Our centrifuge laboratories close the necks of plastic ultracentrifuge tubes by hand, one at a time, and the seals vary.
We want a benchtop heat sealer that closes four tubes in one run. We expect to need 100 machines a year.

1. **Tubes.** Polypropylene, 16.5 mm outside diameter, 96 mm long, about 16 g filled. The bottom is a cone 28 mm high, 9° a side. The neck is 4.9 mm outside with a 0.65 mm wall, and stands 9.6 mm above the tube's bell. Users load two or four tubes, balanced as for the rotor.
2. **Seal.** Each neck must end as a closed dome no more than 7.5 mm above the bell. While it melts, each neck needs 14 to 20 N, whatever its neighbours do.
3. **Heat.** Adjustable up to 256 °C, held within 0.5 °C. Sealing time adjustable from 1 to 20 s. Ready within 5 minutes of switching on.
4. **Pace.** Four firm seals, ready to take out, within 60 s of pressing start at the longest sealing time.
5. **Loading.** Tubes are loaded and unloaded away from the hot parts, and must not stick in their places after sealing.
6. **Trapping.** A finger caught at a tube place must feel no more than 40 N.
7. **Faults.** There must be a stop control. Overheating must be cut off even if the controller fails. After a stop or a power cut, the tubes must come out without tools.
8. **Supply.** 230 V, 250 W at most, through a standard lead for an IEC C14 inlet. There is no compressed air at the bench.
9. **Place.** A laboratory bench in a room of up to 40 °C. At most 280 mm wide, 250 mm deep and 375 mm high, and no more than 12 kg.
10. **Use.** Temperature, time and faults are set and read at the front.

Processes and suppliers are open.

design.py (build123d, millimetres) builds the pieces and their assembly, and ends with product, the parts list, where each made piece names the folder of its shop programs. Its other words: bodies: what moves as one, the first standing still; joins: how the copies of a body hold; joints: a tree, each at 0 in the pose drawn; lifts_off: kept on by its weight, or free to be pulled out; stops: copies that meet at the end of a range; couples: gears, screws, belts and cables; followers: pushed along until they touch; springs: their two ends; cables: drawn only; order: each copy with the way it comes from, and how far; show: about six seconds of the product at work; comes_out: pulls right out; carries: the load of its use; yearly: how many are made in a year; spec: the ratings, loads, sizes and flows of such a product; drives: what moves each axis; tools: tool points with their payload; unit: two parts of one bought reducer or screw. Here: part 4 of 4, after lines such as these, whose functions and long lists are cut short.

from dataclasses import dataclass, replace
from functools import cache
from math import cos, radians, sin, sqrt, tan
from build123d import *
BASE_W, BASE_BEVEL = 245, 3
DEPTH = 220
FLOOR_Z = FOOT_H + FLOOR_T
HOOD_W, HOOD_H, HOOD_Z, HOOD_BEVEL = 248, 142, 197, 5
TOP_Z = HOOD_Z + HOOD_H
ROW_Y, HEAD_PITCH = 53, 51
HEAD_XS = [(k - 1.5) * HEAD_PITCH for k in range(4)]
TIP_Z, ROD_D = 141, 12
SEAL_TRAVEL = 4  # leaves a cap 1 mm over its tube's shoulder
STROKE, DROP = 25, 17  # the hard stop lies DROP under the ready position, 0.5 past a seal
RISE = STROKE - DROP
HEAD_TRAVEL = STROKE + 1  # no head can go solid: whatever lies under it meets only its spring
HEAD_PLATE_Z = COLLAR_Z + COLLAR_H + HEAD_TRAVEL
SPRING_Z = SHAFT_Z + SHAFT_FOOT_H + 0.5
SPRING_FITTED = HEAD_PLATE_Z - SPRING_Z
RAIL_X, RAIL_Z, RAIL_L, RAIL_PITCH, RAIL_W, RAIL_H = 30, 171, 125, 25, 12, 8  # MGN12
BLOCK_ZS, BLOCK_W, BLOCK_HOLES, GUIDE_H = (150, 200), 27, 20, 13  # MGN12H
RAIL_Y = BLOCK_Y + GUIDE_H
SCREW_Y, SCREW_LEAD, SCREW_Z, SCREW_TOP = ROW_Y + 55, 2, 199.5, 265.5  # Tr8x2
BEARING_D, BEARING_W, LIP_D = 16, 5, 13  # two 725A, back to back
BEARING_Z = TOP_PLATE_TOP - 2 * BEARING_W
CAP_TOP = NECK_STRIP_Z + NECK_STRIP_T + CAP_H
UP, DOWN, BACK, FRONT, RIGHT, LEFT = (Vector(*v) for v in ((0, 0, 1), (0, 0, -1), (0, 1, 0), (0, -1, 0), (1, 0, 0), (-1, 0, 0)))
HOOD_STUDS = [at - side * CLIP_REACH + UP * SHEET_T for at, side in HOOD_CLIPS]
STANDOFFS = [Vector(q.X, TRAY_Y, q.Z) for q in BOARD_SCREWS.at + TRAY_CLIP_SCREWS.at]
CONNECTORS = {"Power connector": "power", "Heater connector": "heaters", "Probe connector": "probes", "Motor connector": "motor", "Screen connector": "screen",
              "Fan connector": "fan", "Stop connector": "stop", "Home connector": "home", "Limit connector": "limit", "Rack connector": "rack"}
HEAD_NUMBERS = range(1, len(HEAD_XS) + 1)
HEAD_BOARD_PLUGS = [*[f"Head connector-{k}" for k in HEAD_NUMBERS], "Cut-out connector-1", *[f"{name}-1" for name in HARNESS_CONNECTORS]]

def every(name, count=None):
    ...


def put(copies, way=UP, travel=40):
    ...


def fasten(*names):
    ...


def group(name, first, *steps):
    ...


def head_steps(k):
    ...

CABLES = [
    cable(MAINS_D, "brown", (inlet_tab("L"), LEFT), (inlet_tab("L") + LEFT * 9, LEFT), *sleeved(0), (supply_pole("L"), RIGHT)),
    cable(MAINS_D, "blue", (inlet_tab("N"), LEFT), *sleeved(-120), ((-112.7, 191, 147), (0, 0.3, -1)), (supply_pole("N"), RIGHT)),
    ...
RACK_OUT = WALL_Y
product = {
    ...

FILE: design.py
    "joints": [
        {"name": "z", "type": "slide", "on": "frame", "moves": "carriage", "at": [0, RAIL_Y - RAIL_H, sum(BLOCK_ZS) / 2], "axis": [0, 0, 1], "range": [-DROP, RISE]},
        {"name": "screw", "type": "hinge", "on": "frame", "moves": "screw", "at": [0, SCREW_Y, BEARING_Z + BEARING_W], "axis": [0, 0, 1]},
        *[{"name": f"head {k}", "type": "slide", "on": "carriage", "moves": f"head {k}", "at": [x, ROW_Y, HEAD_PLATE_Z], "axis": [0, 0, 1], "range": [0, HEAD_TRAVEL]} for k, x in zip(HEAD_NUMBERS, HEAD_XS)],
        {"name": "rack", "type": "slide", "on": "frame", "moves": "rack", "at": [0, ROW_Y, FLOOR_Z], "axis": [0, 1, 0], "range": [-RACK_OUT, 0], "comes_out": True, "lifts_off": True}],
    "stops": [
        {"joint": "z", "at": -DROP, "between": ["Carriage back-1", "Stop bolt-1"]}, {"joint": "z", "at": RISE, "between": ["Carriage back-1", "Top plate-1"]},
        *[stop for k in HEAD_NUMBERS for stop in ({"joint": f"head {k}", "at": 0, "between": [f"E-clip-{k}", f"Linear bearing-{k}"]},
                                                  {"joint": f"head {k}", "at": HEAD_TRAVEL, "between": [f"Head collar-{k}", "Head plate-1"]})],
        {"joint": "rack", "at": 0, "between": ["Rear leg-1", "Rack stop-1"]}],
    "couples": [{"follows": "screw", "drive": "z", "ratio": -360 / SCREW_LEAD, "between": ["Lead screw-1", "Lead nut-1"], "unit": True}],
    "followers": [{"joint": f"head {k}", "between": [f"Head rod-{k}", f"Cap-{k}"], "toward": -1} for k in HEAD_NUMBERS],
    "springs": [{"copy": f"Head spring-{k}", "from": [f"head {k}", [x, ROW_Y, SPRING_Z]], "to": ["carriage", [x, ROW_Y, SPRING_Z + SPRING_FITTED]]} for k, x in zip(HEAD_NUMBERS, HEAD_XS)],
    # 0.35 N m running and 0.55 N m at stall, through a 2 mm lead at 30% efficiency; the screw locks itself
    "drives": [{"joint": "z", "by": ["Motor-1", "Motor rotor-1"], "rated": 320, "peak": 520, "speed": 10, "brake": False}],
    "tools": [{"on": f"Head rod-{k}", "at": [x, ROW_Y, TIP_Z], "payload_kg": 2} for k, x in zip(HEAD_NUMBERS, HEAD_XS)],
    "cables": CABLES,
    "order": [
        {"put": ["Floor-1"]}, put(every("Floor dowel", 8), UP, 10), put(every("Foot", 4), DOWN, 10), *fasten("Foot screw"),
        put(every("Upright", 2)), *fasten("Upright screw"), put(every("Rail plate dowel", 2), FRONT, 10),
        put("Rail plate-1", FRONT, 8), *fasten("Rail plate screw"), put(every("Top plate dowel", 2), UP, 10),
        *[step for k in (1, 2) for step in (group(f"stop {k}", f"Stop bolt-{k}", put(f"Stop nut-{k}", DOWN, 20)), put(f"@stop {k}", UP, 20))],
        put(every("Rail", 2), FRONT, 10), *fasten("Rail screw"), put(every("Optical sensor", 2), FRONT, 10), *fasten("Sensor screw"),
        group("slider", "Carriage back-1", put(every("Rail block", 4), BACK, 10), *fasten("Block screw")),
        group("carriage", "Head plate-1", put(every("Guide pin", 4), DOWN, 12),
              *[step for k in (1, 2) for step in (group(f"arm {k}", f"Carriage arm-{k}", put(f"Arm dowel-{k}", BACK, 10), put(f"Head plate dowel-{k}", DOWN, 10)), put(f"@arm {k}", UP, 20))],
              *fasten("Head plate screw"), put("@slider", BACK, 10), *fasten("Arm screw"), put("Nut plate-1", DOWN, 10), *fasten("Nut plate screw"),
              put("Flag-1", RIGHT, 10), *fasten("Flag screw")),
        put("@carriage", UP, 125), put(every("Linear bearing", 4), UP, 45), *fasten("Linear bearing screw"),
        group("spindle", "Top plate-1", *[put([f"Bearing outer ring-{k}", f"Bearing inner ring-{k}"], UP, 15) for k in (1, 2)],
              put(["Lead screw-1", "Lead nut-1"], DOWN, 30), put("Lock nut-1", UP, 15), put("Bearing retainer-1", UP, 15), *fasten("Retainer screw")),
        put("@spindle", UP, 70), *fasten("Top plate screw"), put(every("Lead nut screw"), DOWN, 60),
        put("Coupling-1", UP, 12), put("Coupling screw-1", BACK, 10), put(every("Motor spacer", 4), UP, 10),
        group("motor", ["Motor-1", "Motor rotor-1"], put("Motor plate-1", DOWN, 25), *fasten("Motor screw")),
        put("@motor", UP, 25), *fasten("Spacer screw"), put("Coupling screw-2", BACK, 10), put("Hand dial-1", UP, 10), put("Dial screw-1", BACK, 15),
        group("wall", "Back wall-1", put("Bonding washer-1", BACK, 10), put("Bonding lug-1", BACK, 10), put("Bonding lug-2", BACK, 10), *fasten("Wall earth screw")),
        {"put": ["@wall"], "path": [[0, 0, 6], [-BASE_W, 0, 0]]}, *fasten("Wall screw"), put("Rack sensor-1", BACK, 25), put("Rack sensor nut-1", BACK, 16),
        put("Lead grommet-1", RIGHT, 12), put(every("Sensor clip", 2), RIGHT, 10), *fasten("Sensor clip screw"),
        put(["Right cheek-1", "Left cheek-1"], UP, 20), *fasten("Cheek screw"), put("Rack stop-1", UP, 20), *fasten("Rack stop screw"),
        group("underside", "Underside plate-1", put(["Skirt nut-1", "Skirt nut-2"], LEFT, 5), put(["Skirt nut-3", "Skirt nut-4"], RIGHT, 5)),
        put("@underside", FRONT, 130), *fasten("Underside screw"),
        *[step for k in HEAD_NUMBERS for step in head_steps(k)],
        put("Thermal cut-out-1", UP, 25), *fasten("Cut-out screw"), put([*every("Board spacer", 4), "Board pillar-1"], UP, 10),
        group("head board", "Head board-1", put(HEAD_BOARD_PLUGS, UP, 10)), put("@head board", UP, 60), *fasten("Head board screw", "Pillar screw"),
        put(every("Carriage clip", 2), UP, 10), *fasten("Carriage clip screw"),
        group("tray", "Tray-1", put([*every("Standoff", len(STANDOFFS)), "Tray nut-1"], FRONT, 10), put("Power supply-1", BACK, 10), *fasten("Supply screw")),
        put("@tray", BACK, 45), *fasten("Tray screw", "Tray top screw"),
        group("panel", "Rear panel-1", put(every("Panel nut", 4), FRONT, 5), put("Earth stud-1", BACK, 14), put("Mains inlet-1", BACK, 35), *fasten("Inlet screw"),
              *[put(f"{name}-{k}", FRONT, 14) for k in (1, 2) for name in ("Earth lug", "Toothed washer", "Earth nut")],
              put("Fan-1", FRONT, 10), *fasten("Fan screw"), put(every("Fan nut", 4), FRONT, 12)),
        put("@panel", BACK, 40), *fasten("Panel screw"),
        group("mains lead", "Mains clip-1", put("Mains sleeve-1", UP, 15)), put("@mains lead", LEFT, 25), *fasten("Mains clip screw"),
        group("board", "Control board-1", put([f"{name}-1" for name in CONNECTORS], BACK, 10)), put("@board", BACK, 35), *fasten("Board screw"),
        put(every("Tray clip", 2), BACK, 10), *fasten("Tray clip screw"), put(every("Supply clip", 2), LEFT, 10), *fasten("Supply clip screw"),
        group("shell", "Hood shell-1", put(every("Hood stud", len(HOOD_STUDS)), UP, 10), put("Earth stud-2", LEFT, 14),
              *[put(f"{name}-3", RIGHT, 14) for name in ("Earth lug", "Toothed washer", "Earth nut")]),
        group("hood", "Hood front-1", put("Warning sign-1", FRONT, 5), put(["Screen case-1", "Screen glass-1"], FRONT, 30), put(every("Screen clamp", 4), BACK, 10), *fasten("Clamp screw"),
              put("@shell", BACK, 35), *fasten("Front screw"), put("Stop button-1", LEFT, 35), put("Stop button nut-1", RIGHT, 35),
              *[put(every(name, len(HOOD_STUDS)), DOWN, 8) for name in ("Hood clip", "Hood clip nut")]),
        put("@hood", UP, 145), put(every("Right hood screw")[:2], RIGHT, 7), put(every("Left hood screw")[:2], LEFT, 7),
        group("cover", "Rear cover-1", put(["Cover nut-1", "Cover nut-2"], LEFT, 5), put(["Cover nut-3", "Cover nut-4"], RIGHT, 5)),
        put("@cover", BACK, 100), *fasten("Cover screw"), put(["Bonding washer-2", "Bonding washer-3"], BACK, 5), *fasten("Cover earth screw"),
        put(every("Right hood screw")[2:], RIGHT, 7), put(every("Left hood screw")[2:], LEFT, 7),
        put("Head shield-1", FRONT, 125), *fasten("Shield screw"),
        group("deck", "Upper plate-1", put(every("Strip post", 2), UP, 10), *fasten("Strip post screw")),
        group("rack", "Lower plate-1", put(every("Rack leg", 2) + every("Rear leg", 2), DOWN, 10), put(every("Rack post", 6), UP, 10), *fasten("Lower post screw"),
              put("@deck", UP, 10), *fasten("Upper post screw"), put(every("Tube", 4), UP, 100), put(every("Cap", 4), UP, 8), put("Neck strip-1", UP, 10)),
        put("@rack", FRONT, RACK_OUT)],
    "show": [
        {"move": {"rack": -70}, "seconds": 0.6}, {"move": {"rack": 0}, "seconds": 0.7},
        {"move": {"z": CAP_TOP - TIP_Z}, "seconds": 1.25}, {"move": {"z": CAP_TOP - TIP_Z - SEAL_TRAVEL}, "seconds": 1.2},
        {"move": {"z": RISE - 1}, "seconds": 2.4},
        {"move": {"z": RISE - 1}, "seconds": 1.5},
        {"move": {"rack": -70}, "seconds": 0.6}],
    "carries": [{"on": ["Lower plate-1"], "newtons": 120}, {"on": ["Floor-1"], "newtons": 120}],  # four springs pushed right in
    "spec": {"size": [HOOD_W, DEPTH, TOP_Z], "grams": 9570,
             "volts": 230, "watts": 250, "hot": {f"Heater-{k}": 256 for k in HEAD_NUMBERS},
             "loads": [{"joint": "z", "newtons": 320}]},
}
